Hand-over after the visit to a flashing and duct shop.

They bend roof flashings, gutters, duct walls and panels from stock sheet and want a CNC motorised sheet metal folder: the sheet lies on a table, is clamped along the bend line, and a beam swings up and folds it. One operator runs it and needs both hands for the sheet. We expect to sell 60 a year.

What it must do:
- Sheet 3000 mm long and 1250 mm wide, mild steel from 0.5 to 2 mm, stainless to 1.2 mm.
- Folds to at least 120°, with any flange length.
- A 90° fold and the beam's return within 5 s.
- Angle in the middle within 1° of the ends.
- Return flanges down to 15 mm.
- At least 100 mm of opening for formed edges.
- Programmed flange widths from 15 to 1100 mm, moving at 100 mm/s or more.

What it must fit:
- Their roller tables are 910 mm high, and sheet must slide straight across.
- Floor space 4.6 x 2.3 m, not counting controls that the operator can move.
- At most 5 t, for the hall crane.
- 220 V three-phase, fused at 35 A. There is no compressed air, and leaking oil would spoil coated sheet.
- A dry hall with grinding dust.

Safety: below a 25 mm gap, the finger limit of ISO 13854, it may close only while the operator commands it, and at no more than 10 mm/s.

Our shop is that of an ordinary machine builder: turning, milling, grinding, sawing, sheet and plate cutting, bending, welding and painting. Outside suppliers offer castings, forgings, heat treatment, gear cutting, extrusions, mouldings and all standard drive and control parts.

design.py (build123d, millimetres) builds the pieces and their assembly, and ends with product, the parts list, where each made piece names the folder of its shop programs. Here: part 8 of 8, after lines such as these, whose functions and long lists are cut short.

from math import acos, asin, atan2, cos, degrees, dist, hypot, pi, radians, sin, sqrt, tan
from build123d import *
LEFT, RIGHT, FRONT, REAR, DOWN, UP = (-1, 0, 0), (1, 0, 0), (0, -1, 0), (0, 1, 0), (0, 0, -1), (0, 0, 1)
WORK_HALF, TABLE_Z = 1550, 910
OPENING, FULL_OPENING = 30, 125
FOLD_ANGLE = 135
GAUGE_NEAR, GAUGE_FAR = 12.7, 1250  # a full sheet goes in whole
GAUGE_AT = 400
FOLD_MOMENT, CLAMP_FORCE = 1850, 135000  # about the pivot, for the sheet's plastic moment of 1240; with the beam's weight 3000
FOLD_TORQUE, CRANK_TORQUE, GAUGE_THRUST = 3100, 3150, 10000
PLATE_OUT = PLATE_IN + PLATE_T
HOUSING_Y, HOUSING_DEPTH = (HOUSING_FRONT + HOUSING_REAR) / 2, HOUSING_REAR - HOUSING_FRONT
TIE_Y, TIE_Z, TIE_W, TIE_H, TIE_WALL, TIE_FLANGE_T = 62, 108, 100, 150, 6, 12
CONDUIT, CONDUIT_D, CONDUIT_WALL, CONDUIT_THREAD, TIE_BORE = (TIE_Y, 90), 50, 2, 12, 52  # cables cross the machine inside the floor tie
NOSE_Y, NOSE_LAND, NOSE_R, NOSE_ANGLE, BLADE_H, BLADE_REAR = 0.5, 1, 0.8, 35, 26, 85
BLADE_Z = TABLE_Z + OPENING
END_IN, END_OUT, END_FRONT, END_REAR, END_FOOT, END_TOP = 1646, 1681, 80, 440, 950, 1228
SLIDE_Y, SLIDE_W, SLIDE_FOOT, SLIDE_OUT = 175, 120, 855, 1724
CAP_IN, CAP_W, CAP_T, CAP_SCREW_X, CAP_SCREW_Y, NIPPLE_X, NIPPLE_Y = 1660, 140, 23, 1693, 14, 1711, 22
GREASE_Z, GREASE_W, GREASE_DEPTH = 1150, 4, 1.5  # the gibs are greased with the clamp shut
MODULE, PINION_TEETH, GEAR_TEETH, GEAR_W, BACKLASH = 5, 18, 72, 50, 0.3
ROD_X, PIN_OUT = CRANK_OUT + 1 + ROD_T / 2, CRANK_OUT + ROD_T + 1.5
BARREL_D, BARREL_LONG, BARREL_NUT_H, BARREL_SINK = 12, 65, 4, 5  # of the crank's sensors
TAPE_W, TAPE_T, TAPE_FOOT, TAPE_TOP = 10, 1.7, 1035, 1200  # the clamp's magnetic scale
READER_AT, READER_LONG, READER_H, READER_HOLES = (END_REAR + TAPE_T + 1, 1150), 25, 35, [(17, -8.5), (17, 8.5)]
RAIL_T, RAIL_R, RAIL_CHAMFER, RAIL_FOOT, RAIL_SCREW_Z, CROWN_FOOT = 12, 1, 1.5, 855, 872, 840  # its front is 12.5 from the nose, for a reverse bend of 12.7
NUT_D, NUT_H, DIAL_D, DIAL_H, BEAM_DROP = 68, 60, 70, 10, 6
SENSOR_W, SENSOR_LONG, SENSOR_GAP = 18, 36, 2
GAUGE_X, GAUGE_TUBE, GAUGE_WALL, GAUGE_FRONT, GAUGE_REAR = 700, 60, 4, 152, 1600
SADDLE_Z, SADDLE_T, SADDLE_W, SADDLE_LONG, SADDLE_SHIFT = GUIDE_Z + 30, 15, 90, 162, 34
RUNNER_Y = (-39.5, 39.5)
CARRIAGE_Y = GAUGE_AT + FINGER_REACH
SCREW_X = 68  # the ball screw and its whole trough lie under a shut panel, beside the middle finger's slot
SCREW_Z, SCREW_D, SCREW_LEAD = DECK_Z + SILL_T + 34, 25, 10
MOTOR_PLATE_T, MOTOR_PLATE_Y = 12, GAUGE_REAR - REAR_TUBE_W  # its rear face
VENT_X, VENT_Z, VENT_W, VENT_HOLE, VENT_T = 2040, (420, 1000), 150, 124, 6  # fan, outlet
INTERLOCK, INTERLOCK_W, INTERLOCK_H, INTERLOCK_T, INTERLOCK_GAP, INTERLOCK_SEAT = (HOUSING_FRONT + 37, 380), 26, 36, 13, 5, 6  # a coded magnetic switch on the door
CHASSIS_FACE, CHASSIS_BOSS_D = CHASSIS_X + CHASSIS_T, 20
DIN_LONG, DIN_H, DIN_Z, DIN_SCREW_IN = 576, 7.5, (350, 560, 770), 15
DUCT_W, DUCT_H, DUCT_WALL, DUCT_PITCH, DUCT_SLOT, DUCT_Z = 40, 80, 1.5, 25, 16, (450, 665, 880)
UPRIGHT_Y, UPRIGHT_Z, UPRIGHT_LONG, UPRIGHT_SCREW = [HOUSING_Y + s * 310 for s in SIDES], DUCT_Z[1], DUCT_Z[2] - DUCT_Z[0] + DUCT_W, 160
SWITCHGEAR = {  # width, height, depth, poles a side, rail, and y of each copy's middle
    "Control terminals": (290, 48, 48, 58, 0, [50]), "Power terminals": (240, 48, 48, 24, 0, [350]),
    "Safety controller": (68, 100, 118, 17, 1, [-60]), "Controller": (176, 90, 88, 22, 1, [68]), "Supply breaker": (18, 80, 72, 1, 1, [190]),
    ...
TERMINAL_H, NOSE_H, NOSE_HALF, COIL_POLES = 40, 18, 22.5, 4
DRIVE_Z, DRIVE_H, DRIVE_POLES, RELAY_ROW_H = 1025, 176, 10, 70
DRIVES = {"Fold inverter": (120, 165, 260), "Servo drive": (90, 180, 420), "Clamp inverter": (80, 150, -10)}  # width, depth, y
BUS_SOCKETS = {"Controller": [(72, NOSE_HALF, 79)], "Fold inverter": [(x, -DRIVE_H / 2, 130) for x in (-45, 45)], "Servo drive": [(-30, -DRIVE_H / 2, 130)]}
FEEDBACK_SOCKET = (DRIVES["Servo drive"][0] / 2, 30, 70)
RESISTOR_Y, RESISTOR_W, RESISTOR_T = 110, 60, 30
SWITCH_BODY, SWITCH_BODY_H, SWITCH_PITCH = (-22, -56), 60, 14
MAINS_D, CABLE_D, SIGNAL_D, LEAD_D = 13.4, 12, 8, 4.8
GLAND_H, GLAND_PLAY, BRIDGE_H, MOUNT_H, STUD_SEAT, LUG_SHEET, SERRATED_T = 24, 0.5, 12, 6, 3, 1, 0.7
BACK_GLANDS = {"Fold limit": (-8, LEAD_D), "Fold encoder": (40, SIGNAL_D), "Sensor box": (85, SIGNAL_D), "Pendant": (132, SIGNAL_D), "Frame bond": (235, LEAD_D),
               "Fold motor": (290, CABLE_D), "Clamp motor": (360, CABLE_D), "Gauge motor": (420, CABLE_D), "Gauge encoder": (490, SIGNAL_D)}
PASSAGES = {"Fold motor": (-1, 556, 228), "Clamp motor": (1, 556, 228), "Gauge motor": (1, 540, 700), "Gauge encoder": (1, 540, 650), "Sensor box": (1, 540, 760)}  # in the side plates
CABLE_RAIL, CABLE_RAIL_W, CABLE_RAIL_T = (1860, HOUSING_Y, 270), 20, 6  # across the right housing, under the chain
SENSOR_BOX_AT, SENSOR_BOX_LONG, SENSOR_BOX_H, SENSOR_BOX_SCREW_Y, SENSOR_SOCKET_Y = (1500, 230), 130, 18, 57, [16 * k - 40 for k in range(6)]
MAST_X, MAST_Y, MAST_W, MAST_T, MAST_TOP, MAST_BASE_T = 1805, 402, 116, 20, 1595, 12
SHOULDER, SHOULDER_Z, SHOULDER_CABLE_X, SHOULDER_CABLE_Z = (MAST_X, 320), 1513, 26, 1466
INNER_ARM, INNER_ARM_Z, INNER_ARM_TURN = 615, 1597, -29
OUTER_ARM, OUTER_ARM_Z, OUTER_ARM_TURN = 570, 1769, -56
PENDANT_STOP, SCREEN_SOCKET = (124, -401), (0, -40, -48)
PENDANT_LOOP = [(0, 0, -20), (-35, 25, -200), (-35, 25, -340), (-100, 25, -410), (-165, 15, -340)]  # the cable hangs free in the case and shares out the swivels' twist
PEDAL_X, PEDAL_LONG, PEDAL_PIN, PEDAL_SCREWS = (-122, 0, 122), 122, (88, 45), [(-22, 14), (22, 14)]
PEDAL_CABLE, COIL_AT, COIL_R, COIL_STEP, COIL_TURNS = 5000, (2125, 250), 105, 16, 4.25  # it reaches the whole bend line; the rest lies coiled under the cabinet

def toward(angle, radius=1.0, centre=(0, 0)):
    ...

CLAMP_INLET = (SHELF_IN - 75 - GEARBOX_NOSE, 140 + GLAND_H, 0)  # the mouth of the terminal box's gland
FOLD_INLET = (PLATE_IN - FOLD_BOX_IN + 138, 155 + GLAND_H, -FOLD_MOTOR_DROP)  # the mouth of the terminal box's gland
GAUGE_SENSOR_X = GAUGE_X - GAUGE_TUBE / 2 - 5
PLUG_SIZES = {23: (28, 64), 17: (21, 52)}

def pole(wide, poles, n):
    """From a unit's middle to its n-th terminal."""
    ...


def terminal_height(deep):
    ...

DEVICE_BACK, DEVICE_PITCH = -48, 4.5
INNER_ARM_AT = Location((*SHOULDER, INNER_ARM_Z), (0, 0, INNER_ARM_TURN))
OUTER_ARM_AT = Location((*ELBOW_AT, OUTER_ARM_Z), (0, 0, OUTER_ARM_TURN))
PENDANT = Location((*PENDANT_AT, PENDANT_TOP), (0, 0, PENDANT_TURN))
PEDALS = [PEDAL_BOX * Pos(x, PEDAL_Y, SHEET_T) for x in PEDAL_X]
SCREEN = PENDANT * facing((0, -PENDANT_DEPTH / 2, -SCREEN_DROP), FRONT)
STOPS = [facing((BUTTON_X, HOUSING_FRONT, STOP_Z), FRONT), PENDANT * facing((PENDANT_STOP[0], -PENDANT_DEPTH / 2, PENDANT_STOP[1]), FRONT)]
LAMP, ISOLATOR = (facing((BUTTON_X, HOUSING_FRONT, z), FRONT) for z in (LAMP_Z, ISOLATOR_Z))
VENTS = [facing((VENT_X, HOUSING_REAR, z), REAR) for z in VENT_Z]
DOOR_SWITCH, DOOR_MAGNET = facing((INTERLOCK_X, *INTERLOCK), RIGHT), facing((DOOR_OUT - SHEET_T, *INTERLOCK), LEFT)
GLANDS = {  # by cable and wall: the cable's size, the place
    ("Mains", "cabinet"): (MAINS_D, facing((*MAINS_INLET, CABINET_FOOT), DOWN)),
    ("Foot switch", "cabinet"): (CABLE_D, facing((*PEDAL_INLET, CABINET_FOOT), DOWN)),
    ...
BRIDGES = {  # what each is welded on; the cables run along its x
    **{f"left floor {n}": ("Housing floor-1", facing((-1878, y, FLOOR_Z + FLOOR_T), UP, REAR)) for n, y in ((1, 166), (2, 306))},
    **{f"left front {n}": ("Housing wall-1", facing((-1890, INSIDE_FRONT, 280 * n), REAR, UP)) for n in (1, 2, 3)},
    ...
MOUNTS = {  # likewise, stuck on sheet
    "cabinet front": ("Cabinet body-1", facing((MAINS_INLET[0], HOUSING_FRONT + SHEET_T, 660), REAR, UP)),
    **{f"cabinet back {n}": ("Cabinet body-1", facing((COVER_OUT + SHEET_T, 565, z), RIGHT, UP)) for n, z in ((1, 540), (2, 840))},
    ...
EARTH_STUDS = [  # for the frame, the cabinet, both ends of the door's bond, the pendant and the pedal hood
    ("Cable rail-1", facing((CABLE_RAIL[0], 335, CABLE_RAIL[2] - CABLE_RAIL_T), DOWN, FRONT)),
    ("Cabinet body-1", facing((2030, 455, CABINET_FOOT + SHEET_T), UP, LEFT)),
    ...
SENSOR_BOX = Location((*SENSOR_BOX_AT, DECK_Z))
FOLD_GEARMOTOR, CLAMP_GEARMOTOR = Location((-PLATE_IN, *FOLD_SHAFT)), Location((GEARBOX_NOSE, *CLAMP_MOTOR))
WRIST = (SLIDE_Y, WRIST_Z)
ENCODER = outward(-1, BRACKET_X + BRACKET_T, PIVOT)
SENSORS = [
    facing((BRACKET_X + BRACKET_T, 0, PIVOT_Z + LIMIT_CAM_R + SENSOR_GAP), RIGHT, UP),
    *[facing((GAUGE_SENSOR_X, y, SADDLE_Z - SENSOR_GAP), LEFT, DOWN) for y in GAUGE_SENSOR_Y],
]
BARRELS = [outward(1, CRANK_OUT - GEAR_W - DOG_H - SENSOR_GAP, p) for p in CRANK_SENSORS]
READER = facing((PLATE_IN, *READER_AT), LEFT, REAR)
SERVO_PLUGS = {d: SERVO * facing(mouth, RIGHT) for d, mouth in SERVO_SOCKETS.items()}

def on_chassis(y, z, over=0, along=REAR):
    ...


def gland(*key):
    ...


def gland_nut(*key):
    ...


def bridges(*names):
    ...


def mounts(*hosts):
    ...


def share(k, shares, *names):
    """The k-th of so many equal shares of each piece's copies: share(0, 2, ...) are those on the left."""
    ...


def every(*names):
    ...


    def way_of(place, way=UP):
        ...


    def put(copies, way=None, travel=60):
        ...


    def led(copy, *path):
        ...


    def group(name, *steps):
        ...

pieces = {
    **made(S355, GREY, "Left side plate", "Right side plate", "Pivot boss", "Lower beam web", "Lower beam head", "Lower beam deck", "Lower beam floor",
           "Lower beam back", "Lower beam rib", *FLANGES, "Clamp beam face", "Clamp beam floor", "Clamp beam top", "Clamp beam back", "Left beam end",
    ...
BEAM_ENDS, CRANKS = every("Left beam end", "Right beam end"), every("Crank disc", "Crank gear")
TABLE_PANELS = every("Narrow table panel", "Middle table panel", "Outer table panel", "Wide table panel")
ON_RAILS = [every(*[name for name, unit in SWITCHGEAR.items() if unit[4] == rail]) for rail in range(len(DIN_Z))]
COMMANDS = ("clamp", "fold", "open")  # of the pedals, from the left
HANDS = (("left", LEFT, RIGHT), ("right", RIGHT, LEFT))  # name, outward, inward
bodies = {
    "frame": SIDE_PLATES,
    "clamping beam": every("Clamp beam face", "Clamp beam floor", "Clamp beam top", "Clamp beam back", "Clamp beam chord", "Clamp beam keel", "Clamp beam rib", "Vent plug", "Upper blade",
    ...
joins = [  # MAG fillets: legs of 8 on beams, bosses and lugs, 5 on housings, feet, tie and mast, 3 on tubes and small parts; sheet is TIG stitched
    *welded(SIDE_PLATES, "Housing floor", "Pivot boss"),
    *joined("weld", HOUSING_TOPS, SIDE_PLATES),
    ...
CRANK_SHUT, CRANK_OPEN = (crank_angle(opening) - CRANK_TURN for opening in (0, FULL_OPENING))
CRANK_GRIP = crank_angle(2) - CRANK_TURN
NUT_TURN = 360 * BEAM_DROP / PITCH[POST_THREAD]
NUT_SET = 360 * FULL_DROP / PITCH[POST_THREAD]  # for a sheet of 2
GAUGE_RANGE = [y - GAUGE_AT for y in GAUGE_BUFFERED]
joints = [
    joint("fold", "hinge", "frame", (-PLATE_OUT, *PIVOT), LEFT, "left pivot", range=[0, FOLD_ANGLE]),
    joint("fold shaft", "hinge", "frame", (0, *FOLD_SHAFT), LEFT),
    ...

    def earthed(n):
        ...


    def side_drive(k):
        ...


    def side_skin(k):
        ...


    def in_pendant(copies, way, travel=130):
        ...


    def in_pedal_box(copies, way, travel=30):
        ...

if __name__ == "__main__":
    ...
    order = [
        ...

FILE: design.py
        put("@back gauge", REAR, 500), put(every("Sill screw"), UP, 220), put(every("Servo power plug", "Servo encoder plug"), RIGHT),
        put(TABLE_PANELS, UP), put(every("Table screw", "Ball transfer"), UP),
        # clamping beam
        group("beam top", put("Clamp beam top-1"), put("Clamp beam chord-1", UP)),
        group("clamping beam", put("Clamp beam face-1"), put("Clamp beam floor-1", REAR, 220), put(every("Clamp beam rib"), REAR, 300), put("@beam top", REAR, 220),
              put("Clamp beam back-1", REAR), put("Clamp beam keel-1", REAR), put(BEAM_ENDS[0], LEFT), put(BEAM_ENDS[1], RIGHT), put(every("Vent plug"), DOWN),
              *[put(share(k, 2, name), HANDS[k][1], 160) for k in (0, 1) for name in ("Slide block", "Slide screw", "Hole plug")],
              put("Rod pin-3", LEFT, 80), put("Rod pin-4", RIGHT, 80), put(every("Slide cap"), UP), put(every("Slide cap screw", "Grease nipple"), UP),
              put("Upper blade-1", DOWN), put(every("Upper blade screw"), UP, 80), put("Scale tape-1", REAR)),
        put("@clamping beam", UP, 360), put("Scale reader-1", REAR, 20), put(every("Reader screw"), LEFT, 30),
        *[group(f"crank sensor {n}", put(f"Crank sensor-{n}"), put(f"Crank sensor nut-{n}", RIGHT)) for n in (1, 2)],
        *[led(f"@crank sensor {n}", (-60, 0, 0), (0, 0, 120), (0, 400, 0)) for n in (1, 2)], put(share(1, 2, "Crank sensor nut"), RIGHT, 40),
        *side_drive(0), *side_drive(1), *[led(f"Earth {what}-1", (0, 0, -80), (120, 0, 0)) for what in ("washer", "nut")],
        # pendant
        group("mast", put("Mast base-1"), put("Mast plate-1", UP), put("Mast rib-1", REAR, 200), put(gland("Pendant", "mast base"), UP), put(gland("Pendant", "mast plate"), REAR)),
        put("@mast", UP), put(every("Mast screw"), UP),
        put(every("Shoulder bracket", "Shoulder elbow"), FRONT), put(every("Shoulder screw"), REAR),
        put("Inner arm tube-1", way_of(INNER_ARM_AT, RIGHT)), put(every("Lower knuckle", "Upper knuckle"), way_of(INNER_ARM_AT, RIGHT)), put(share(0, 3, "Arm screw"), way_of(INNER_ARM_AT, REAR)),
        put("Outer arm tube-1", way_of(OUTER_ARM_AT, RIGHT)), put("End elbow-1", way_of(OUTER_ARM_AT, RIGHT)), put("Drop tube-1", DOWN), put(every("Coupling socket", "Pendant coupling"), DOWN),
        put(every("Arm screw")[2:], way_of(OUTER_ARM_AT, REAR)),
        group("pendant case", put("Pendant case-1"), in_pendant("Roof bar-1", REAR), in_pendant("Earth stud-5", RIGHT, 30)),
        put("@pendant case", DOWN), put(every("Coupling screw"), DOWN, 30), in_pendant(every("Touch panel", "Touch glass"), FRONT, 60), in_pendant(["Stop switch-2", "Stop button-2"], FRONT, 60),
        in_pendant(mounts("Touch panel-1", "Pendant case-1"), REAR), in_pendant(every("Touch panel nut") + ["Device nut-4"], REAR), *earthed(5),
        in_pendant(every("Corner bar"), REAR), in_pendant("Pendant cheek-1", LEFT), in_pendant("Grab bar-1", RIGHT), in_pendant(share(0, 2, "Cheek screw"), LEFT),
        in_pendant("Pendant cheek-2", RIGHT), in_pendant(share(1, 2, "Cheek screw"), RIGHT), in_pendant("Pendant back-1", REAR), in_pendant(every("Pendant back screw"), REAR),
        # foot switch
        group("foot switch", put("Pedal hood-1"), in_pedal_box("Earth stud-6", FRONT, 80), put("Carrying handle-1", UP), put(every("Handle screw"), DOWN, 20),
              in_pedal_box(gland("Foot switch", "hood"), REAR), in_pedal_box(gland_nut("Foot switch", "hood"), FRONT, 150),
              *[in_pedal_box(share(k, 3, "Pedal base", "Pedal"), FRONT, 150) for k in range(3)], in_pedal_box(every("Pedal screw"), REAR)),
        put("@foot switch", UP, 200),
        # covers and cabinet
        *side_skin(0), *side_skin(1), put("Hatch cover-1", REAR), put(every("Hatch screw"), REAR),
        group("chassis", put("Chassis plate-1"), put(every("DIN rail", "Braking resistor", *DRIVES) + mounts("Chassis plate-1"), RIGHT), put(every("Switchgear screw"), RIGHT, 200),
              put([unit for units in ON_RAILS for unit in units], FRONT, 700), put(every("Wiring duct", "Upright duct"), RIGHT, 200), put(every("Duct screw"), RIGHT, 200)),
        group("cabinet", put("Cabinet body-1"), put(every("Chassis boss") + ["Earth stud-2", "Earth stud-3"], RIGHT, 260), put("Switch tab-1", REAR), put("Cabinet frame-1", RIGHT),
              put(every("Hinge pin half"), REAR), put("Door gasket-1", RIGHT), *[put(copy, way_of(place), 20) for copy, (_, place) in zip(mounts("Cabinet body-1"), MOUNTS.values())],
              put(every("Reset switch", "Reset button"), FRONT), put(["Stop switch-1", "Stop button-1"], FRONT), put(every("Isolator", "Isolator knob"), FRONT),
              put(every("Device nut")[:3], REAR), put("Isolator block-1", REAR), put(["Mains gland-1", gland("Foot switch", "cabinet")], DOWN),
              put(["Mains gland nut-1", gland_nut("Foot switch", "cabinet")], UP, 20)),
        put("@cabinet", RIGHT), put(every("Cabinet screw"), RIGHT, 280), put("@chassis", RIGHT, 260), put(every("Chassis screw"), RIGHT, 260),
        put("Door switch-1", RIGHT), put(every("Door switch screw"), RIGHT),
        put(every("Filter fan", "Outlet filter"), REAR, 80), put(every("Vent screw"), REAR), put(every("Vent nut"), FRONT, 20), *earthed(2), *earthed(6),
        put(every("Duct lid", "Upright lid"), RIGHT, 200),
        group("door", put("Cabinet door-1"), put("Cabinet frame-2", LEFT), put(every("Hinge socket half"), REAR), put(every("Door lock", "Door lock spindle"), RIGHT), put(["Device nut-5", "Earth stud-4"], LEFT),
              put(["Door lock tongue-1", "Door magnet-1"], LEFT), put(every("Door magnet screw"), RIGHT), *earthed(4)),
        *earthed(3), led("@door", (0, 0, 30), (0, 20, 0), (120, 0, 0)),
    ]

    TOP, FOOT, COIL = "top", "foot", "coil"
    IN_HOUSINGS, ON_BENCH, IN_CABINET = "Bracket screw-4", "Duct screw-1", "Vent nut-1"  # the steps after which they are wired
    EARTH = "green-yellow"

    def phases(name, letters="123"):
        return [f"{name}{letter}" for letter in letters]

    def safe_drive(name):
        """The safe outputs for one motor: both channels of its inverter's safe torque off, and the feed of its brake relay."""
        return [*phases(f"{name} STO", "12"), f"{name} RELEASE"]

    def stop_loop(before, behind):
        """The nets at a device's two break contacts. Both channels run out of the safety controller through door switch, cabinet button, pendant button and pedals, and in again."""
        return [f"STOP {stage}{channel}" for channel in (1, 2) for stage in (before, behind)]

    # What is plugged into the sensor box, from its second socket on
    PORTS = {"height": phases("HEIGHT ", "AB"), "near": ["GAUGE NEAR"], "far": ["GAUGE FAR"], "shut": ["CLAMP SHUT"], "open": ["CLAMP OPEN"]}
    PEDAL_NETS = [net for name in ("TEST", *[f"{name.upper()} PEDAL" for name in COMMANDS]) for net in phases(name, "12")]
    ALLOWED = ["SAFE", *[f"MAY {name.upper()}" for name in COMMANDS]]  # what the safety controller tells the controller

    # Each cable's terminals in the cabinet: their row, the first pole, and the cores' nets. Bridges join a row's terminals of 24V, of 0V, and of PE and SCREEN.
    FIELD = {
        "Foot switch": ("Control terminals-1", 5, PEDAL_NETS + stop_loop("FOOT", "IN") + ["PE"]),
        "Fold limit": ("Control terminals-1", 18, ["24V", "0V", "FOLD LIMIT"]),
        "Door switch": ("Control terminals-1", 21, stop_loop("OUT", "CABINET")),
        "Fold encoder": ("Control terminals-1", 25, ["24V", "0V", *phases("ANGLE ", "ABZ"), "PE"]),
        "Sensor box": ("Control terminals-1", 34, ["24V", "0V", *[net for nets in PORTS.values() for net in nets]]),
        "Pendant": ("Control terminals-1", 42, ["24V", "0V", "DATA A", "DATA B", *stop_loop("PENDANT", "FOOT"), "PE"]),
        "Frame bond": ("Power terminals-1", 1, ["PE"]),
        "Fold motor": ("Power terminals-1", 3, [*phases("FOLD ", "UVW"), "PE:fold", *phases("FOLD BRAKE", "12"), "SCREEN"]),
        "Clamp motor": ("Power terminals-1", 10, [*phases("CLAMP ", "UVW"), "PE:clamp", *phases("CLAMP BRAKE", "12"), "SCREEN"]),
        "Gauge motor": ("Power terminals-1", 17, [*phases("GAUGE ", "UVW"), "PE:gauge", "SCREEN"]),
        "Fan": ("Power terminals-1", 22, phases("AUX", "12")),
        "Cabinet bond": ("Power terminals-1", 24, ["PE:main"]),
    }
    NETS = {name: nets for name, (_, _, nets) in FIELD.items()}

    # The chassis: each net is looped from terminal to terminal in this order. A word after a colon tells one feed of a net from its others.
    POWER_PLAN = [
        ("Earth terminals-1", TOP, 3, ["PE:inverter", "PE:servo", "PE:clamp inverter"]), ("Earth terminals-1", FOOT, 6, ["PE:main"]),
        ("Main breaker-1", FOOT, 1, phases("MAIN")),
        ("Control breaker-1", FOOT, 1, phases("MAIN", "12")), ("Control breaker-1", TOP, 1, phases("AUX", "12")),
        ("Line contactor-1", FOOT, 1, phases("MAIN")), ("Line contactor-1", TOP, 1, phases("LINK")),
        ("Line contactor-2", TOP, 1, phases("LINK")), ("Line contactor-2", FOOT, 1, phases("BUS")),
        ("Brake relay-1", FOOT, 1, phases("FOLD L", "12") + phases("FOLD BRAKE", "12")),
        ("Brake relay-2", FOOT, 1, phases("CLAMP L", "12") + phases("CLAMP BRAKE", "12")),
        ("Drive breaker-1", FOOT, 1, phases("BUS")), ("Drive breaker-1", TOP, 1, phases("FOLD L")),
        ("Drive breaker-2", FOOT, 1, phases("BUS")), ("Drive breaker-2", TOP, 1, phases("GAUGE L")),
        ("Clamp motor breaker-1", FOOT, 1, phases("BUS")), ("Clamp motor breaker-1", TOP, 1, phases("CLAMP L")),
        ("Clamp inverter-1", FOOT, 3, [*phases("CLAMP L"), "PE:clamp inverter"]), ("Clamp inverter-1", FOOT, 7, NETS["Clamp motor"][:4]),
        ("Fold inverter-1", FOOT, 3, [*phases("FOLD L"), "PE:inverter"]), ("Fold inverter-1", FOOT, 7, NETS["Fold motor"][:4]),
        ("Servo drive-1", FOOT, 1, [*phases("AUX", "12"), *phases("GAUGE L"), "PE:servo"]), ("Servo drive-1", FOOT, 7, NETS["Gauge motor"][:4]),
        ("Power terminals-1", TOP, 3, NETS["Fold motor"]), ("Power terminals-1", TOP, 10, NETS["Clamp motor"]),
        ("Power terminals-1", TOP, 17, NETS["Gauge motor"] + NETS["Fan"] + NETS["Cabinet bond"]),
        ("Power supply-1", FOOT, 2, phases("AUX", "12")),
    ]
    POWER_SIZES = {("MAIN", "LINK", "BUS"): ("6 mm2 black", 22), "PE:main": (f"6 mm2 {EARTH}", 0), "PE": (f"2.5 mm2 {EARTH}", 0), ("FOLD BRAKE", "CLAMP BRAKE"): ("1.5 mm2 red", 0.3),
                   "AUX": ("1.5 mm2 red", 1), "FOLD": ("2.5 mm2 black", 11), "GAUGE": ("2.5 mm2 black", 6), "CLAMP": ("1.5 mm2 black", 4.5)}
    CONTROL_PLAN = [
        ("Power supply-1", TOP, 2, ["UNFUSED", "0V:supply", "0V:earth"]), ("Earth terminals-1", TOP, 1, ["0V:earth"]),
        ("Supply breaker-1", TOP, 1, ["UNFUSED"]), ("Supply breaker-1", FOOT, 1, ["24V:supply"]),
        ("Control terminals-1", TOP, 1, ["24V:safety", "0V:safety", "24V:lamp", "0V:lamp", *NETS["Foot switch"]]),
        *[(FIELD[name][0], TOP, *FIELD[name][1:]) for name in ("Fold limit", "Door switch", "Fold encoder", "Sensor box", "Pendant")],
        ("Control terminals-1", TOP, 53, ["24V:supply", "0V:supply", "24V:logic", "0V:logic", "24V:outputs", "0V:coils"]),
        ("Controller-1", FOOT, 1, [*ALLOWED, "FOLD LIMIT", *phases("ANGLE ", "ABZ")]),
        ("Controller-1", FOOT, 13, [*NETS["Sensor box"][2:], "DATA A", "DATA B", "24V:logic", "0V:logic"]),
        ("Controller-1", TOP, 7, ["24V:outputs", "SHUT", "OPEN", "FAST"]),
        ("Safety controller-1", FOOT, 1, ["24V:safety", "0V:safety", "STOP HEAT1", *stop_loop("OUT", "IN")[1:], *PEDAL_NETS, *PORTS["height"], *PORTS["shut"]]),
        ("Braking resistor-1", COIL, 2, ["STOP HEAT1", "STOP OUT1"]),
        ("Safety controller-1", TOP, 1, ["24V:safety", "TEST3", "RESET", "TEST4", "CHECK2", "LINE1", "LINE2", *safe_drive("CLAMP"), *safe_drive("FOLD"), *ALLOWED]),
        ("Line contactor-1", COIL, 1, ["LINE1", "0V:coils", "TEST4", "CHECK1"]), ("Line contactor-2", COIL, 1, ["LINE2", "0V:coils", "CHECK1", "CHECK2"]),
        ("Clamp inverter-1", COIL, 2, [*safe_drive("CLAMP"), "CLAMP HELD", "0V:coils", "SHUT", "OPEN", "FAST"]), ("Fold inverter-1", COIL, 2, [*safe_drive("FOLD"), "FOLD HELD", "0V:coils"]),
        ("Brake relay-1", TOP, 2, ["FOLD HELD", "0V:coils"]), ("Brake relay-2", TOP, 3, ["CLAMP HELD", "0V:coils"]),
    ]
    CONTROL_SIZES = {("UNFUSED", "24V:supply", "0V:supply", "0V:earth"): ("1.5 mm2 blue", 3), ("24V", "0V"): ("0.75 mm2 blue", 0.8), "": ("0.5 mm2 blue", 0.2)}

    def spot(place, *at):
        return tuple((place * Pos(*at)).position)

    def plain_net(net):
        return net.split(":")[0]

    def terminals(copy, edge, first, count, **more):
        """Ferrules in neighbouring terminals of a unit on the chassis."""
        name, number = copy.split("-")
        if name in SWITCHGEAR:
            wide, high, deep, poles, rail, middles = SWITCHGEAR[name]
            y, z = middles[int(number) - 1], DIN_Z[rail]
            poles, half, height = (COIL_POLES, NOSE_HALF, deep - NOSE_H / 2) if edge == COIL else (poles, high / 2, terminal_height(deep))
        elif name in DRIVES:
            (wide, _, y), z, poles, half, height = DRIVES[name], DRIVE_Z, DRIVE_POLES, DRIVE_H / 2, RELAY_ROW_H if edge == COIL else TERMINAL_H
        else:
            wide, y, z, poles, half, height = RESISTOR_W, RESISTOR_Y, DRIVE_Z, DRIVE_POLES, DRIVE_H / 2, RESISTOR_T / 2
        out = UP if edge == TOP else DOWN
        return {"on": copy, "by": "ferrule", "at": (CHASSIS_FACE + height, y + pole(wide, poles, first + (count - 1) / 2), z + out[2] * half), "out": out, "row": REAR, "pitch": wide / poles, **more}

    def behind_device(copy, place):
        return {"on": copy, "by": "ferrule", "at": spot(place, 0, 0, DEVICE_BACK), "out": way_of(place, DOWN), "row": way_of(place, RIGHT), "pitch": DEVICE_PITCH}

    def chassis_harness(name, plan, sizes, side, devices=()):
        """Its trunks lie to one side in the level ducts, and meet in the front or the rear upright one. devices: those in the cabinet's wall, reached over that duct's top."""
        x, upright, riser = CHASSIS_FACE + 16, UPRIGHT_Y[side > 0], f"Upright duct-{1 + (side > 0)}"
        ends, holds, runs, loops, ducts = {}, {}, [], {}, {}
        for copy, edge, first, nets in plan:
            key, end = f"{copy} {edge} {first}", terminals(copy, edge, first, len(nets))
            wired = {first + n: net for n, net in enumerate(nets) if net not in ("24V", "0V", "PE", "SCREEN")}
            ends[key] = {**end, "pins": {str(n): terminals(copy, edge, n, 1)["at"] for n in wired}}
            ducts.setdefault(min(DUCT_Z, key=lambda z: abs(z - end["at"][2] - 20 * end["out"][2])), []).append(key)
            for n, net in wired.items():
                loops.setdefault(net, []).append(f"{key}.{n}")
        for copy, place, nets in devices:
            ends[copy] = {**behind_device(copy, place), "after": IN_CABINET}
            for n, net in enumerate(nets, 1):
                loops[net].append(f"{copy}.{n}")

        def lay(first, *points, duct=None):
            *points, last = points
            way = [{**ends, **holds}[first]["at"], *points, {**ends, **holds}[last]["at"]]
            runs.append({"via": [first, round(sum(map(dist, way, way[1:])) - 4 * len(points) + 1), *points, last], "dressed": True, **({"in": duct} if duct else {})})

        below = None
        for z, keys in sorted(ducts.items()):
            duct, lane, before = f"Wiring duct-{DUCT_Z.index(z) + 1}", z + 8 * side, None
            for key in sorted(keys, key=lambda key: side * ends[key]["at"][1]):
                high, y, _ = ends[key]["at"]
                y = HOUSING_Y + DUCT_PITCH * round((y - HOUSING_Y) / DUCT_PITCH)
                gap, fork = (min(high, CHASSIS_FACE + DUCT_H - 12), y, z - ends[key]["out"][2] * DUCT_W / 2), f"{duct} at {y:g}"
                if before is None:
                    before = [key, gap, (x + 8, y + 10 * side, z)]
                    continue
                holds[fork] = {"at": (x, y, lane), "along": REAR}
                if before != [fork]:
                    lay(*before, fork, duct=None if before[1:] else duct)
                lay(fork, gap, key)
                before = [fork]
            corner = (x, upright, lane)
            if below is None:
                below = [*before, corner]
            elif z == max(ducts) and not devices:
                lay(*below, corner, *before, duct=riser)
            else:
                holds[duct] = {"at": corner, "along": UP}
                lay(*below, duct, duct=riser)
                lay(*before, duct)
                below = [duct]
        if devices:
            holds.update(stuck(6, "devices"))
            lay(*below, "devices")
            runs += [["devices", round(dist(holds["devices"]["at"], ends[copy]["at"])) + 20, copy] for copy, _, _ in devices]
        wires = [[plain_net(net), a, b, *next(size for start, size in sizes.items() if net.startswith(start))] for net, pins in loops.items() for a, b in zip(pins, pins[1:])]
        return {"name": name, "after": ON_BENCH, "ends": ends, "holds": holds, "runs": runs, "wires": wires}

    def in_gland(name, wall, way=UP, **more):
        place = GLANDS[name, wall][1]
        return {"by": gland(name, wall), "at": spot(place, 0, 0, 8), "along": way_of(place, way), **more}

    def stripped(place, z, way):
        return {"by": "strip", "at": spot(place, 0, 0, z), "along": way_of(place, way)}

    def tied(d, *names, lane=0):
        """On the backs of these bridges, or in a lane to one side of them."""
        at = (5 * lane, lane * (3 + d / 2), BRIDGE_H / 2 + 1) if lane else (0, 0, BRIDGE_H + d / 2)
        return {name: {"tie": bridges(name)[0], "at": spot(BRIDGES[name][1], *at), "along": way_of(BRIDGES[name][1], RIGHT)} for name in names}

    def railed(*places):
        """On the cable rail, each at its y and in the inner or the outer lane."""
        x, _, z = CABLE_RAIL
        return {f"rail {n}": {"tie": "Cable rail-1", "at": (x + lane * CABLE_RAIL_W / 4, y, z + SIGNAL_D / 2), "along": REAR} for n, (y, lane) in enumerate(places, 1)}

    def stuck(d, *names):
        return {name: {"tie": f"Tie mount-{n}", "at": spot(place, 0, 0, MOUNT_H + d / 2), "along": way_of(place, RIGHT)} for n, (name, (_, place)) in enumerate(MOUNTS.items(), 1) if name in names}

    def end_on(copy, by, place, at, out, row=None, **more):
        return {"on": copy, "by": by, "at": spot(place, *at), "out": way_of(place, out), **({"row": way_of(place, row)} if row else {}), **more}

    def on_stud(n, **more):
        return end_on(f"Earth stud-{n}", "ring M6", EARTH_STUDS[n - 1][1], (0, 0, STUD_SEAT), RIGHT, UP, **more)

    def at_sensor(n):
        return end_on(f"Limit sensor-{n}", "lead", SENSORS[n - 1], (SENSOR_LONG, 0, SENSOR_W / 2), RIGHT)

    def at_servo(plug, thread, pins):
        return end_on("Gauge servo-1", f"M{thread} {pins}", SERVO_PLUGS[thread], (0, 0, PLUG_SIZES[thread][1]), UP, drawn=plug)

    def at_isolator(side):
        return end_on("Isolator block-1", "ferrule", ISOLATOR, (0, side * SWITCH_BODY_H / 2, sum(SWITCH_BODY) / 2), (0, side, 0), RIGHT, pitch=SWITCH_PITCH)

    def on_drive(name, by, *where):
        return end_on(f"{name}-1", by, on_chassis(DRIVES[name][2], DRIVE_Z), *where)

    def bus_plug(name, n):
        return on_drive(name, "RJ45", BUS_SOCKETS[name][n], FRONT, RIGHT)

    def under_terminals(name):
        row, first, nets = FIELD[name]
        return terminals(row, FOOT, first, len(nets), after=IN_CABINET)

    def core(net, amps):
        """Its colour and current; black cores are numbered."""
        return (EARTH, 0) if net.startswith("PE") else ("grey", 0) if net == "SCREEN" else ("red", 0.3) if "BRAKE" in net else ({"24V": "brown", "0V": "blue"}.get(net, "black"), amps)

    def cores(nets, mm2, amps, a, b, first=1):
        return [[plain_net(net), f"{a}.{first + n}", f"{b}.{n + 1}", f"{mm2} mm2 {core(net, amps)[0]}", core(net, amps)[1]] for n, net in enumerate(nets)]

    def cable(kind, d, nets, amps, a, b):
        return {"kind": kind, "d": d, "from": a, "to": b, "cores": [[plain_net(net), str(n), str(n), *core(net, amps)] for n, net in enumerate(nets, 1)]}

    def field_harness(name, kind, mm2, amps, ends, holds, way, runs=(), wires=(), after=IN_HOUSINGS):
        """A cable from its terminals, through its gland in the gland bar or the cabinet's floor, and along way and runs to the first of ends."""
        wall, bared, inward, out, slack = ("bar", GLAND_H + 6, UP, DOWN, 25) if name in BACK_GLANDS else ("cabinet", -14, DOWN, UP, 10)
        near = {"terminals": under_terminals(name), "cabinet": stripped(GLANDS[name, wall][1], bared, inward)}
        return {
            "name": name,
            "after": after,
            "ends": {**near, **ends},
            "holds": {"cabinet gland": in_gland(name, wall, out, after=IN_CABINET), **holds},
            "runs": [["terminals", round(dist(near["terminals"]["at"], near["cabinet"]["at"])) + slack, "cabinet"], ["cabinet", abs(bared - 8), "cabinet gland", *way], *runs],
            "wires": [*cores(NETS[name], mm2, amps, "terminals", "cabinet"), *wires],
            "cables": [cable(kind, GLANDS[name, wall][0], NETS[name], amps, "cabinet", next(iter(ends)))],
        }

    def sensor_harness(name, sensors, holds, runs):
        """Sensors' own cables, tied together on their way to the sensor box."""
        plugs = {f"{port} plug": end_on("Sensor box-1", "M8 4", SENSOR_BOX, (0, y, SENSOR_BOX_H), UP, keyed="numbered sleeves")
                 for port, y in zip(PORTS, SENSOR_SOCKET_Y[1:]) if port in sensors}
        return {"name": name, "after": IN_HOUSINGS, "ends": {**plugs, **sensors}, "holds": holds, "runs": runs,
                "cables": [cable("4x0.34 cable", LEAD_D, ["24V", "0V", *PORTS[port]], 0.02, f"{port} plug", port) for port in sensors]}

    def link(name, a, way, b, after=IN_CABINET, **more):
        return {"name": name, "after": after, "ends": {"a": a, "b": b}, "runs": [["a", *way, "b"]], **more}

    BOND, ALONG_GAUGE = cores(["PE"], 6, 0, "a", "b"), ("beam 1", "beam 2", "gauge 1", "gauge 2", "gauge 3")
    OFF_DECK, UNDER_SENSORS = [(1470, 300, 800), (1420, 320, 700)], GAUGE_SENSOR_X - SENSOR_W / 2
    PATCH, FEEDBACK = [{"kind": "Cat6", "d": 6, "from": "a", "to": "b"}], ["5V", "GND", "POSITION A", "POSITION B", "SCREEN"]
    ON_FLOOR = [(*toward(180 - 30 * k, COIL_R + COIL_STEP * k / 12, COIL_AT), CABLE_D / 2) for k in range(round(12 * COIL_TURNS) + 1)]
    THROUGH_ARM = [(MAST_X + SHOULDER_CABLE_X / 2, (MAST_Y + SHOULDER[1]) / 2, SHOULDER_CABLE_Z), (*SHOULDER, SHOULDER_Z),
                   *[spot(arm, x, 0, z) for arm, long, on in ((INNER_ARM_AT, INNER_ARM, 1), (OUTER_ARM_AT, OUTER_ARM, -1)) for x, z in ((0, -60), (70, 0), (long - 70, 0), (long, 60 * on))]]

    def to_gauge(bend):
        return ["beam 1", 382, "beam 2", bend, "gauge 1", 352, "gauge 2", 352, "gauge 3"]

    def through_tie(n):
        """Tied before both mouths of the conduit, the cable lies straight in it."""
        x, y, _ = BRIDGES[f"right mouth {n}"][1].position
        points = [(PLATE_OUT * k / 4, (y + TIE_Y) / 2, CONDUIT[1] - CONDUIT_D / 4) for k in range(4, -5, -1)]
        return {"via": [f"right mouth {n}", round(2 * x) + 4, *points, f"left mouth {n}"], "in": "Conduit-1"}

    def pedal_wires():
        """On each channel a test pulse is looped to a make contact of every pedal, which has its own core back; the break contacts of all three lie in series."""
        nets, wires = NETS["Foot switch"], []
        for channel in (1, 2):
            pulse, *answers = PEDAL_NETS[channel - 1::2]
            feeds = [f"jacket.{channel}", *[f"{name}.{2 * channel - 1}" for name in COMMANDS]]
            wires += [[pulse, a, b, "0.5 mm2 black", 0.02] for a, b in zip(feeds, feeds[1:])]
            wires += [[net, f"jacket.{nets.index(net) + 1}", f"{name}.{2 * channel}", "0.5 mm2 black", 0.02] for net, name in zip(answers, COMMANDS)]
            stages = [f"STOP {stage}{channel}" for stage in ("FOOT", "FOLD", "OPEN", "IN")]
            first, last = (f"jacket.{nets.index(net) + 1}" for net in (stages[0], stages[-1]))
            pins = [first, *[f"{name}.{2 * channel + side}" for name in COMMANDS for side in (3, 4)], last]
            wires += [[net, a, b, "0.5 mm2 black", 0.02] for net, a, b in zip(stages, pins[::2], pins[1::2])]
        return wires + cores(["PE"], 0.5, 0, "jacket", "stud", len(nets))

    harnesses = [
        {
            "name": "Mains",
            "after": IN_CABINET,
            "ends": {"site": {"by": "open", "at": spot(GLANDS["Mains", "cabinet"][1], 0, 0, 38), "out": UP},
                     "jacket": {"by": "strip", "at": spot(MOUNTS["cabinet front"][1], 40, 0, MOUNT_H + MAINS_D / 2), "along": UP},
                     "isolator": at_isolator(-1), "earth": terminals("Earth terminals-1", FOOT, 1, 1)},
            "holds": {"gland": in_gland("Mains", "cabinet", DOWN), **stuck(MAINS_D, "cabinet front")},
            "runs": [["site", 30, "gland", 520, "cabinet front", 40, "jacket"], ["jacket", 145, "isolator"], {"via": ["jacket", 208, (2045, -90, 715), "earth"], "dressed": True}],
            "wires": cores(phases("SITE L"), 6, 22, "jacket", "isolator") + cores(["PE"], 6, 0, "jacket", "earth", 4),
            "cables": [cable("4x6 cable", MAINS_D, [*phases("SITE L"), "PE"], 22, "site", "jacket")],
        },
        link("Isolator link", at_isolator(1), [265, (2050, -80, 900), (2030, -20, 845)], terminals("Main breaker-1", TOP, 1, 3), wires=cores(phases("L"), 6, 22, "a", "b")),
        chassis_harness("Power", POWER_PLAN, POWER_SIZES, 1),
        chassis_harness("Control", CONTROL_PLAN, CONTROL_SIZES, -1, [("Reset switch-1", LAMP, ["24V:lamp", "0V:lamp", "TEST3", "RESET"]), ("Stop switch-1", STOPS[0], stop_loop("CABINET", "PENDANT"))]),
        link("Braking resistor", terminals("Fold inverter-1", FOOT, 1, 2), [120], end_on("Braking resistor-1", "lead", on_chassis(RESISTOR_Y, DRIVE_Z), (15, -DRIVE_H / 2, 18), FRONT),
             wires=[[net, f"a.{n}", f"b.{n}", "1.5 mm2 white silicone", 2] for n, net in enumerate(("DC LINK", "CHOPPER"), 1)]),
        link("Fan", under_terminals("Fan"), [65, "fan", 135], end_on("Filter fan-1", "lead", VENTS[0], (0, (VENT_HOLE - 1) / 2, -45), REAR), holds=stuck(4, "fan"),
             wires=cores(NETS["Fan"], 0.75, 0.1, "a", "b")),
        link("Inverter bus", end_on("Controller-1", "RJ45", on_chassis(*SWITCHGEAR["Controller"][-1], DIN_Z[1]), *BUS_SOCKETS["Controller"], REAR, RIGHT), [345],
             bus_plug("Fold inverter", 0), cables=PATCH),
        link("Servo bus", bus_plug("Fold inverter", 1), [135], bus_plug("Servo drive", 0), cables=PATCH),
        link("Frame bond", under_terminals("Frame bond"), [100, "gland", 135], on_stud(1), IN_HOUSINGS, holds={"gland": in_gland("Frame bond", "bar", DOWN, after=IN_CABINET)}, wires=BOND),
        link("Cabinet bond", under_terminals("Cabinet bond"), [138], on_stud(2), wires=BOND),

        {
            "name": "Door switch",
            "after": IN_CABINET,
            "ends": {"switch": end_on("Door switch-1", "lead", DOOR_SWITCH, (0, -INTERLOCK_H / 2, INTERLOCK_T / 2), FRONT),
                     "jacket": {"by": "strip", "at": spot(MOUNTS["cabinet floor"][1], 110, 0, MOUNT_H + LEAD_D / 2), "along": way_of(MOUNTS["cabinet floor"][1], RIGHT)},
                     "terminals": under_terminals("Door switch")},
            "holds": stuck(LEAD_D, "front corner", "cabinet floor"),
            "runs": [["switch", 100, "front corner", 132, "cabinet floor", 110, "jacket"], {"via": ["jacket", 145, "terminals"], "cover": "sleeve"}],
            "wires": cores(NETS["Door switch"], 0.25, 0.02, "terminals", "jacket"),
            "cables": [cable("4x0.25 cable", LEAD_D, NETS["Door switch"], 0.02, "jacket", "switch")],
        },
        link("Door bond", on_stud(3), [330], on_stud(4), "@door", wires=[["PE", "a.1", "b.1", f"4 mm2 {EARTH} flex", 0]]),
        field_harness("Fold motor", "6x2.5 screened cable", 2.5, 11, {"motor": end_on("Fold gearmotor-1", "lead", FOLD_GEARMOTOR, FOLD_INLET, REAR)},
                      {**tied(CABLE_D, "right mouth 2", "left mouth 2", "left floor 1", "left floor 2"), "frame": in_gland("Fold motor", "frame", DOWN)},
                      [404, "right mouth 2"],
                      [through_tie(2), ["left mouth 2", 143, "left floor 1", 141, "left floor 2", 385, (-1860, 490, 170), "frame"],
                       ["frame", 570, (-1640, *PASSAGES["Fold motor"][1:]), (-1500, 630, 260), (-1370, 720, 310), "motor"]]),
        field_harness("Clamp motor", "6x1.5 screened cable", 1.5, 4.5, {"motor": end_on("Clamp gearmotor-1", "lead", CLAMP_GEARMOTOR, CLAMP_INLET, REAR)}, {"frame": in_gland("Clamp motor", "frame", DOWN)},
                      [314, "frame", 475, (1620, *PASSAGES["Clamp motor"][1:]), (1430, 590, 320), "motor"]),
        field_harness("Gauge motor", "4x1.5 screened cable", 1.5, 6, {"motor": at_servo("Servo power plug-1", 23, 6)},
                      {**tied(CABLE_D, "right rear", *ALONG_GAUGE), "frame": in_gland("Gauge motor", "frame", DOWN)},
                      [400, (1810, 445, 285), "right rear", 275, "frame", 500, *to_gauge(350), 605, "motor"]),
        link("Gauge encoder", {**on_drive("Servo drive", "D-sub 9", FEEDBACK_SOCKET, RIGHT, REAR), "fitted_in_place": True, "after": IN_CABINET},
             [275, "cabinet back 2", 302, "cabinet back 1", 385, (2015, 510, 300), "cabinet", 365, (1820, 505, 285), "right rear", 80, "right upper", 145, "frame", 500, *to_gauge(370), 610],
             at_servo("Servo encoder plug-1", 17, 8), IN_HOUSINGS,
             holds={**stuck(SIGNAL_D, "cabinet back 1", "cabinet back 2"), "cabinet": in_gland("Gauge encoder", "bar", DOWN, after=IN_CABINET), "frame": in_gland("Gauge encoder", "frame", DOWN),
                    **tied(SIGNAL_D, "right rear", "right upper", lane=1), **tied(SIGNAL_D, *ALONG_GAUGE, lane=-1)},
             cables=[cable("6x0.34 screened cable", SIGNAL_D, FEEDBACK, 0.2, "a", "b")]),
        field_harness("Fold encoder", "6x0.34 screened cable", 0.34, 0.1, {"encoder": end_on("Fold encoder-1", "lead", ENCODER, (0, -29, 18), FRONT)},
                      tied(SIGNAL_D, "right mouth 1", "left mouth 1", *phases("left front ")),
                      [269, "right mouth 1"], [through_tie(1), ["left mouth 1", 395, "left front 1", 282, "left front 2", 282, "left front 3", 200, "encoder"]], after="Shield screw-1"),
        field_harness("Fold limit", "3x0.34 cable", 0.34, 0.02, {"sensor": at_sensor(1)}, tied(LEAD_D, *phases("right front ")),
                      [304, (1892, -90, 262), "right front 1", 282, "right front 2", 282, "right front 3", 270, (1896, -90, 1040), "sensor"]),
        field_harness("Sensor box", "14x0.25 cable", 0.25, 0.1, {"box": end_on("Sensor box-1", "lead", SENSOR_BOX, (0, SENSOR_BOX_LONG / 2, SENSOR_BOX_H / 2), REAR)},
                      {**railed((190, 1), (290, -1), (410, -1)), **tied(SIGNAL_D, "right rear", lane=-1), "frame": in_gland("Sensor box", "frame", DOWN)},
                      [150, (1884, 122, 268), "rail 1", 101, "rail 2", 121, "rail 3", 302, "right rear", 350, "frame", 395, "box"]),
        sensor_harness("Crank sensors", {port: end_on(copy, "lead", place, (0, 0, -BARREL_LONG), DOWN) for port, copy, place in zip(("shut", "open"), every("Crank sensor"), BARRELS)},
                       tied(SIGNAL_D, "beam end"), [["shut plug", 295, (1545, 310, 800), "beam end", 135, "shut"], ["open plug", 275, (1545, 315, 790), "beam end", 148, "open"]]),
        sensor_harness("Clamp scale", {"height": end_on("Scale reader-1", "lead", READER, (READER_LONG, 0, TAPE_W / 2), RIGHT)}, tied(LEAD_D, *phases("side plate ", "12")),
                       [["height plug", 440, "side plate 1", 254, "side plate 2", 110, "height"]]),
        sensor_harness("Gauge sensors", {"near": at_sensor(2), "far": at_sensor(3)}, {**tied(SIGNAL_D, *ALONG_GAUGE[:2], lane=1), **tied(LEAD_D, *ALONG_GAUGE[2:], lane=1)},
                       [["near plug", 345, *OFF_DECK, "beam 1"], ["far plug", 330, *OFF_DECK, *to_gauge(355), 439, (UNDER_SENSORS, 1430, 700), (UNDER_SENSORS, 1550, 708), "far"],
                        ["beam 2", 480, (GAUGE_X - 10, 312, 685), (UNDER_SENSORS - 6, 307, 725), (UNDER_SENSORS - 6, 275, 762), (UNDER_SENSORS, 230, 762), "near"]]),
        field_harness("Pendant", "12x0.25 screened robot cable", 0.25, 1,
                      {"jacket": {"by": "strip", "at": spot(MOUNTS["loop"][1], 30, 0, MOUNT_H + SIGNAL_D / 2), "along": UP, "body": "pendant"},
                       "panel": end_on("Touch panel-1", "pluggable 3.81 4", SCREEN, SCREEN_SOCKET, DOWN, RIGHT),
                       "stop": behind_device("Stop switch-2", STOPS[1]), "stud": on_stud(5)},
                      {**railed((265, 1), (460, 1)), **tied(SIGNAL_D, "riser 1", "riser 2"), "mast base": in_gland("Pendant", "mast base"), "mast plate": in_gland("Pendant", "mast plate", DOWN),
                       **stuck(SIGNAL_D, "loop"), **stuck(5, "over socket", "behind panel", "over stop")},
                      [195, "rail 1", 196, "rail 2", 272, "riser 1", 422, "riser 2", 330, "mast base", 310, "mast plate", 2430, *THROUGH_ARM, *[spot(PENDANT, *p) for p in PENDANT_LOOP], "loop", 30, "jacket"],
                      [{"via": ["jacket", 215, "over socket", 110, "panel"], "cover": "sleeve"}, {"via": ["jacket", 360, "behind panel", 100, "over stop", 95, "stop"], "cover": "sleeve"}, ["jacket", 165, "stud"]],
                      [wire for a, b, end in ((0, 4, "panel"), (4, 8, "stop"), (8, 9, "stud")) for wire in cores(NETS["Pendant"][a:b], 0.25, 1, "jacket", end, a + 1)], "Touch panel nut-1"),
        field_harness("Foot switch", "14x0.5 grey heavy rubber cable", 0.5, 0.02,
                      {"jacket": stripped(GLANDS["Foot switch", "hood"][1], -30, DOWN), "stud": on_stud(6),
                       **{name: end_on(base, "screw", place, (0, 114, 26), UP, RIGHT, pitch=5, after="Pedal screw-1") for name, base, place in zip(COMMANDS, every("Pedal base"), PEDALS)}},
                      {"hood": in_gland("Foot switch", "hood", DOWN),
                       **{f"over {name}": {"by": "tape", "on": "Pedal hood-1", "at": spot(place, -28, PEDAL_LONG - 5, 96), "along": way_of(place, RIGHT)} for name, place in zip(COMMANDS, PEDALS)}},
                      [PEDAL_CABLE, (2002, -20, 90), (2008, 110, 35), *ON_FLOOR, (2350, 420, 6), (2480, 320, 6), (2485, 130, 6), (2500, -20, 8), (2470, -170, 45), "hood", 38, "jacket"],
                      [{"via": way, "cover": "sleeve"} for way in (["jacket", 75, "over clamp", 123, "over fold", 123, "over open"], *[[f"over {name}", 85, name] for name in COMMANDS])]
                      + [["jacket", 68, "stud"]],
                      pedal_wires(), gland_nut("Foot switch", "hood")),
    ]

    product = {
        "name": "CNC motorised sheet metal folder 3100 x 2 mm",
        "yearly": 60,
        "pieces": pieces,
        "bodies": bodies,
        "joins": joins,
        "joints": joints,
        "loops": [{"between": [f"{hand} rod", "clamping beam"], "at": (out[0] * ROD_X, *WRIST), "axis": RIGHT} for hand, out, _ in HANDS],
        "couples": [
            {"follows": "fold shaft", "drive": "fold", "between": ["Drive sprocket-1", "Pivot sprocket-1"], "belt": "Chain-1"},
            {"follows": "right pivot", "drive": "fold shaft", "between": ["Pivot sprocket-2", "Drive sprocket-2"], "belt": "Chain-2"},
            {"follows": "pinion", "drive": "crank", "ratio": -GEAR_TEETH / PINION_TEETH, "between": ["Clamp pinion-1", "Crank gear-1"]},
            {"follows": "ball screw", "drive": "gauge", "ratio": 360 / SCREW_LEAD, "between": ["Ball screw-1", "Ball nut-1"], "unit": True},
            {"follows": "servo", "drive": "ball screw", "between": ["Servo pulley-1", "Screw pulley-1"], "belt": "Gauge belt-1"},
        ],
        "followers": [{"joint": "beam height", "between": ["Height bearing-1", "Height nut-1"], "toward": 1}],
        "stops": [
            *[{"joint": f"{hand} height nut", "at": NUT_TURN, "between": [f"Height nut-{n}", f"Nut keeper-{n}"]} for n, hand in ((1, "left"), (2, "right"))],
            {"joint": "beam height", "at": 0, "between": ["Post guide-1", "Beam post-1"]},
            {"joint": "beam height", "at": BEAM_DROP, "between": ["Lock screw-1", "Beam post-1"]},
            {"joint": "gauge", "at": GAUGE_RANGE[0], "between": ["Gauge buffer-1", "Lower beam web-1"]},
            {"joint": "gauge", "at": GAUGE_RANGE[1], "between": ["Gauge buffer-3", "Gauge riser-1"]},
            *[{"joint": j["name"], "at": end, "between": j["holds_by"]} for j in joints if j["name"] in ("inner arm", "outer arm", "pendant") for end in j["range"]],
        ],
        "drives": [
            {"joint": "fold", "by": ["Fold gearmotor-1", "Fold gearmotor hub-1"], "rated": FOLD_TORQUE, "peak": 4650, "speed": 50, "brake": True},
            {"joint": "crank", "by": ["Clamp gearmotor-1", "Clamp gearmotor shaft-1"], "rated": CRANK_TORQUE, "peak": 6300, "speed": 18.3, "brake": True},
            {"joint": "gauge", "by": ["Gauge servo-1", "Gauge servo shaft-1"], "rated": GAUGE_THRUST, "peak": 20000, "speed": 120, "brake": False},
        ],
        "tools": [
            {"on": "Folding rail-1", "at": (0, -RAIL_T / 2, TABLE_Z), "payload_kg": 25},  # a flange 500 wide
            {"on": "Upper blade-1", "at": (0, NOSE_Y, BLADE_Z), "payload_kg": 0},
            {"on": "Gauge finger-7", "at": (0, GAUGE_AT, TABLE_Z), "payload_kg": 0},
        ],
        "order": order,
        "show": [
            {"move": {"crank": CRANK_OPEN, "gauge": 400, "left height nut": NUT_SET, "right height nut": NUT_SET}, "seconds": 1},
            {"move": {"gauge": -280}, "seconds": 1},
            {"move": {"crank": CRANK_GRIP, "clamp pedal": 10}, "seconds": 1},
            {"move": {"fold": FOLD_ANGLE, "clamp pedal": 0, "fold pedal": 10}, "seconds": 1.5},
            {"move": {"fold": 0, "fold pedal": 0, "open pedal": 10}, "seconds": 1.2},
            {"move": {"crank": 0, "gauge": 0, "open pedal": 0, "left height nut": 0, "right height nut": 0}, "seconds": 0.8},
        ],
        # Supplies: 220 V 3-phase, fused 35 A on site, by 4x6 to the isolator and main breaker; 24 V 4 A from the power supply behind the control breaker, through a 3 A electronic breaker, its 0 V wired to the earth terminals.
        # Fold motor 3 kW 11 A: line contactors, drive breaker 1, inverter, 6x2.5 screened through the conduit in the floor tie; its brake from brake relay 1 in the same cable.
        # Clamp motor 1.1 kW 4.5 A: line contactors, motor breaker, inverter, 6x1.5 screened; its brake from brake relay 2 in the same cable.
        # Each brake is fed by its inverter's breaker, and its relay's coil by a safe output through that inverter's brake-release contact, which is shut only while the motor holds the beam.
        # Gauge servo 1.5 kW 6 A: line contactors, drive breaker 2, servo drive, 4x1.5 screened and its encoder cable along the right gauge tube. The controller runs fold and gauge by bus,
        # and limits the gauge to 1000 N while it moves. Screens are earthed in their glands and by their drain wires at both ends.
        # Controller inputs: the fold encoder, the fold limit sensor, the safety controller's four signals, and by the sensor box the clamp's scale and the two sensors each of crank and gauge.
        # Each pedal reaches the safety controller on two pulsed channels; only while it is held does its motor get torque and lose its brake.
        # The safety controller reads the scale against the crank's inner sensor: it stops the closing clamp at the finger gap, and under it trips at 10 mm/s.
        # The door switch, two stop buttons and the three pedals, trodden right through: in series on both channels of the safety controller, which drops the line contactors and so sets both brakes.
        # It is armed again only by the reset button, and only if both contactors have dropped and every pedal is up.
        # The braking resistor's thermostat lies in the first channel.
        # Touch panel 24 V 1 A, its RS-485 pair and the second stop button: one torsion cable through the arm. Reset button's lamp: 24 V. Filter fan: 220 V from the control breaker.
        "harnesses": harnesses,
        "carries": [{"on": TABLE_PANELS, "newtons": 600}],  # a full sheet, 3100 x 1250 x 2
        "spec": {
            "size": [4780, 2320, 1810],  # with the pendant swung out; the machine alone is 4110 x 2080
            "grams": 4280000,
            "volts": 220,
            "watts": 5600,
            "work": [
                {"drive": "fold", "by": "motor", "out": "fold", "travel": FOLD_ANGLE, "newtons": 1000 * FOLD_MOMENT, "rated": 1000 * FOLD_TORQUE},
                {"drive": "crank", "by": "motor", "out": "clamp", "travel": FULL_OPENING, "newtons": CLAMP_FORCE, "rated": 1000 * CRANK_TORQUE},  # that force only as the sheet is gripped
                {"drive": "gauge", "by": "motor", "out": "gauge", "travel": GAUGE_FAR - GAUGE_NEAR, "newtons": 600, "rated": GAUGE_THRUST},
            ],
            "loads": [
                {"on": "Lower blade-1", "newtons": CLAMP_FORCE, "way": DOWN},  # spread along the whole blade
                {"joint": "clamp", "newtons": CLAMP_FORCE},
                {"joint": "fold", "newton_metres": FOLD_MOMENT},
            ],
            "flows": [
                {"of": "air", "bar": 0.0005, "in": spot(VENTS[0], 0, 0, -14), "out": spot(VENTS[1], 0, 0, -14), "bore": 30},
                {"of": "grease", "bar": 2, "in": (NIPPLE_X, SLIDE_Y + NIPPLE_Y, END_TOP + CAP_T - 10), "out": (NIPPLE_X, SLIDE_Y + SLIDE_W / 2 - 3, GREASE_Z), "bore": 4},
            ],
            "mates": [
                ["Clamp pinion-1", "keyed hub 40"],
                ["Drive sprocket-1", "keyed hub 50"],
                ["Fold gearmotor hub-1", "keyed hub 60"],
                ["Gauge track-1", "rail bed 20"],
                ["Gauge saddle-1", "square block 20 table", (-GAUGE_X, CARRIAGE_Y + SADDLE_SHIFT + RUNNER_Y[0], SADDLE_Z), DOWN],
                ["Nut block-1", "nut housing 25"],
                ["Servo plate-1", "FK 20 mount", (SCREW_X, MOTOR_PLATE_Y, SCREW_Z), REAR],
                ["Gauge sill-1", "BF 20 base"],
                ["Gauge servo-1", "servo 130"],
                ["Crank sensor-1", "sensor M12"],
                ["Cabinet body-1", "22 hole", STOPS[0].position, FRONT],
                ["Pendant case-1", "22 hole", STOPS[1].position, way_of(PENDANT, FRONT)],
            ],
        },
    }
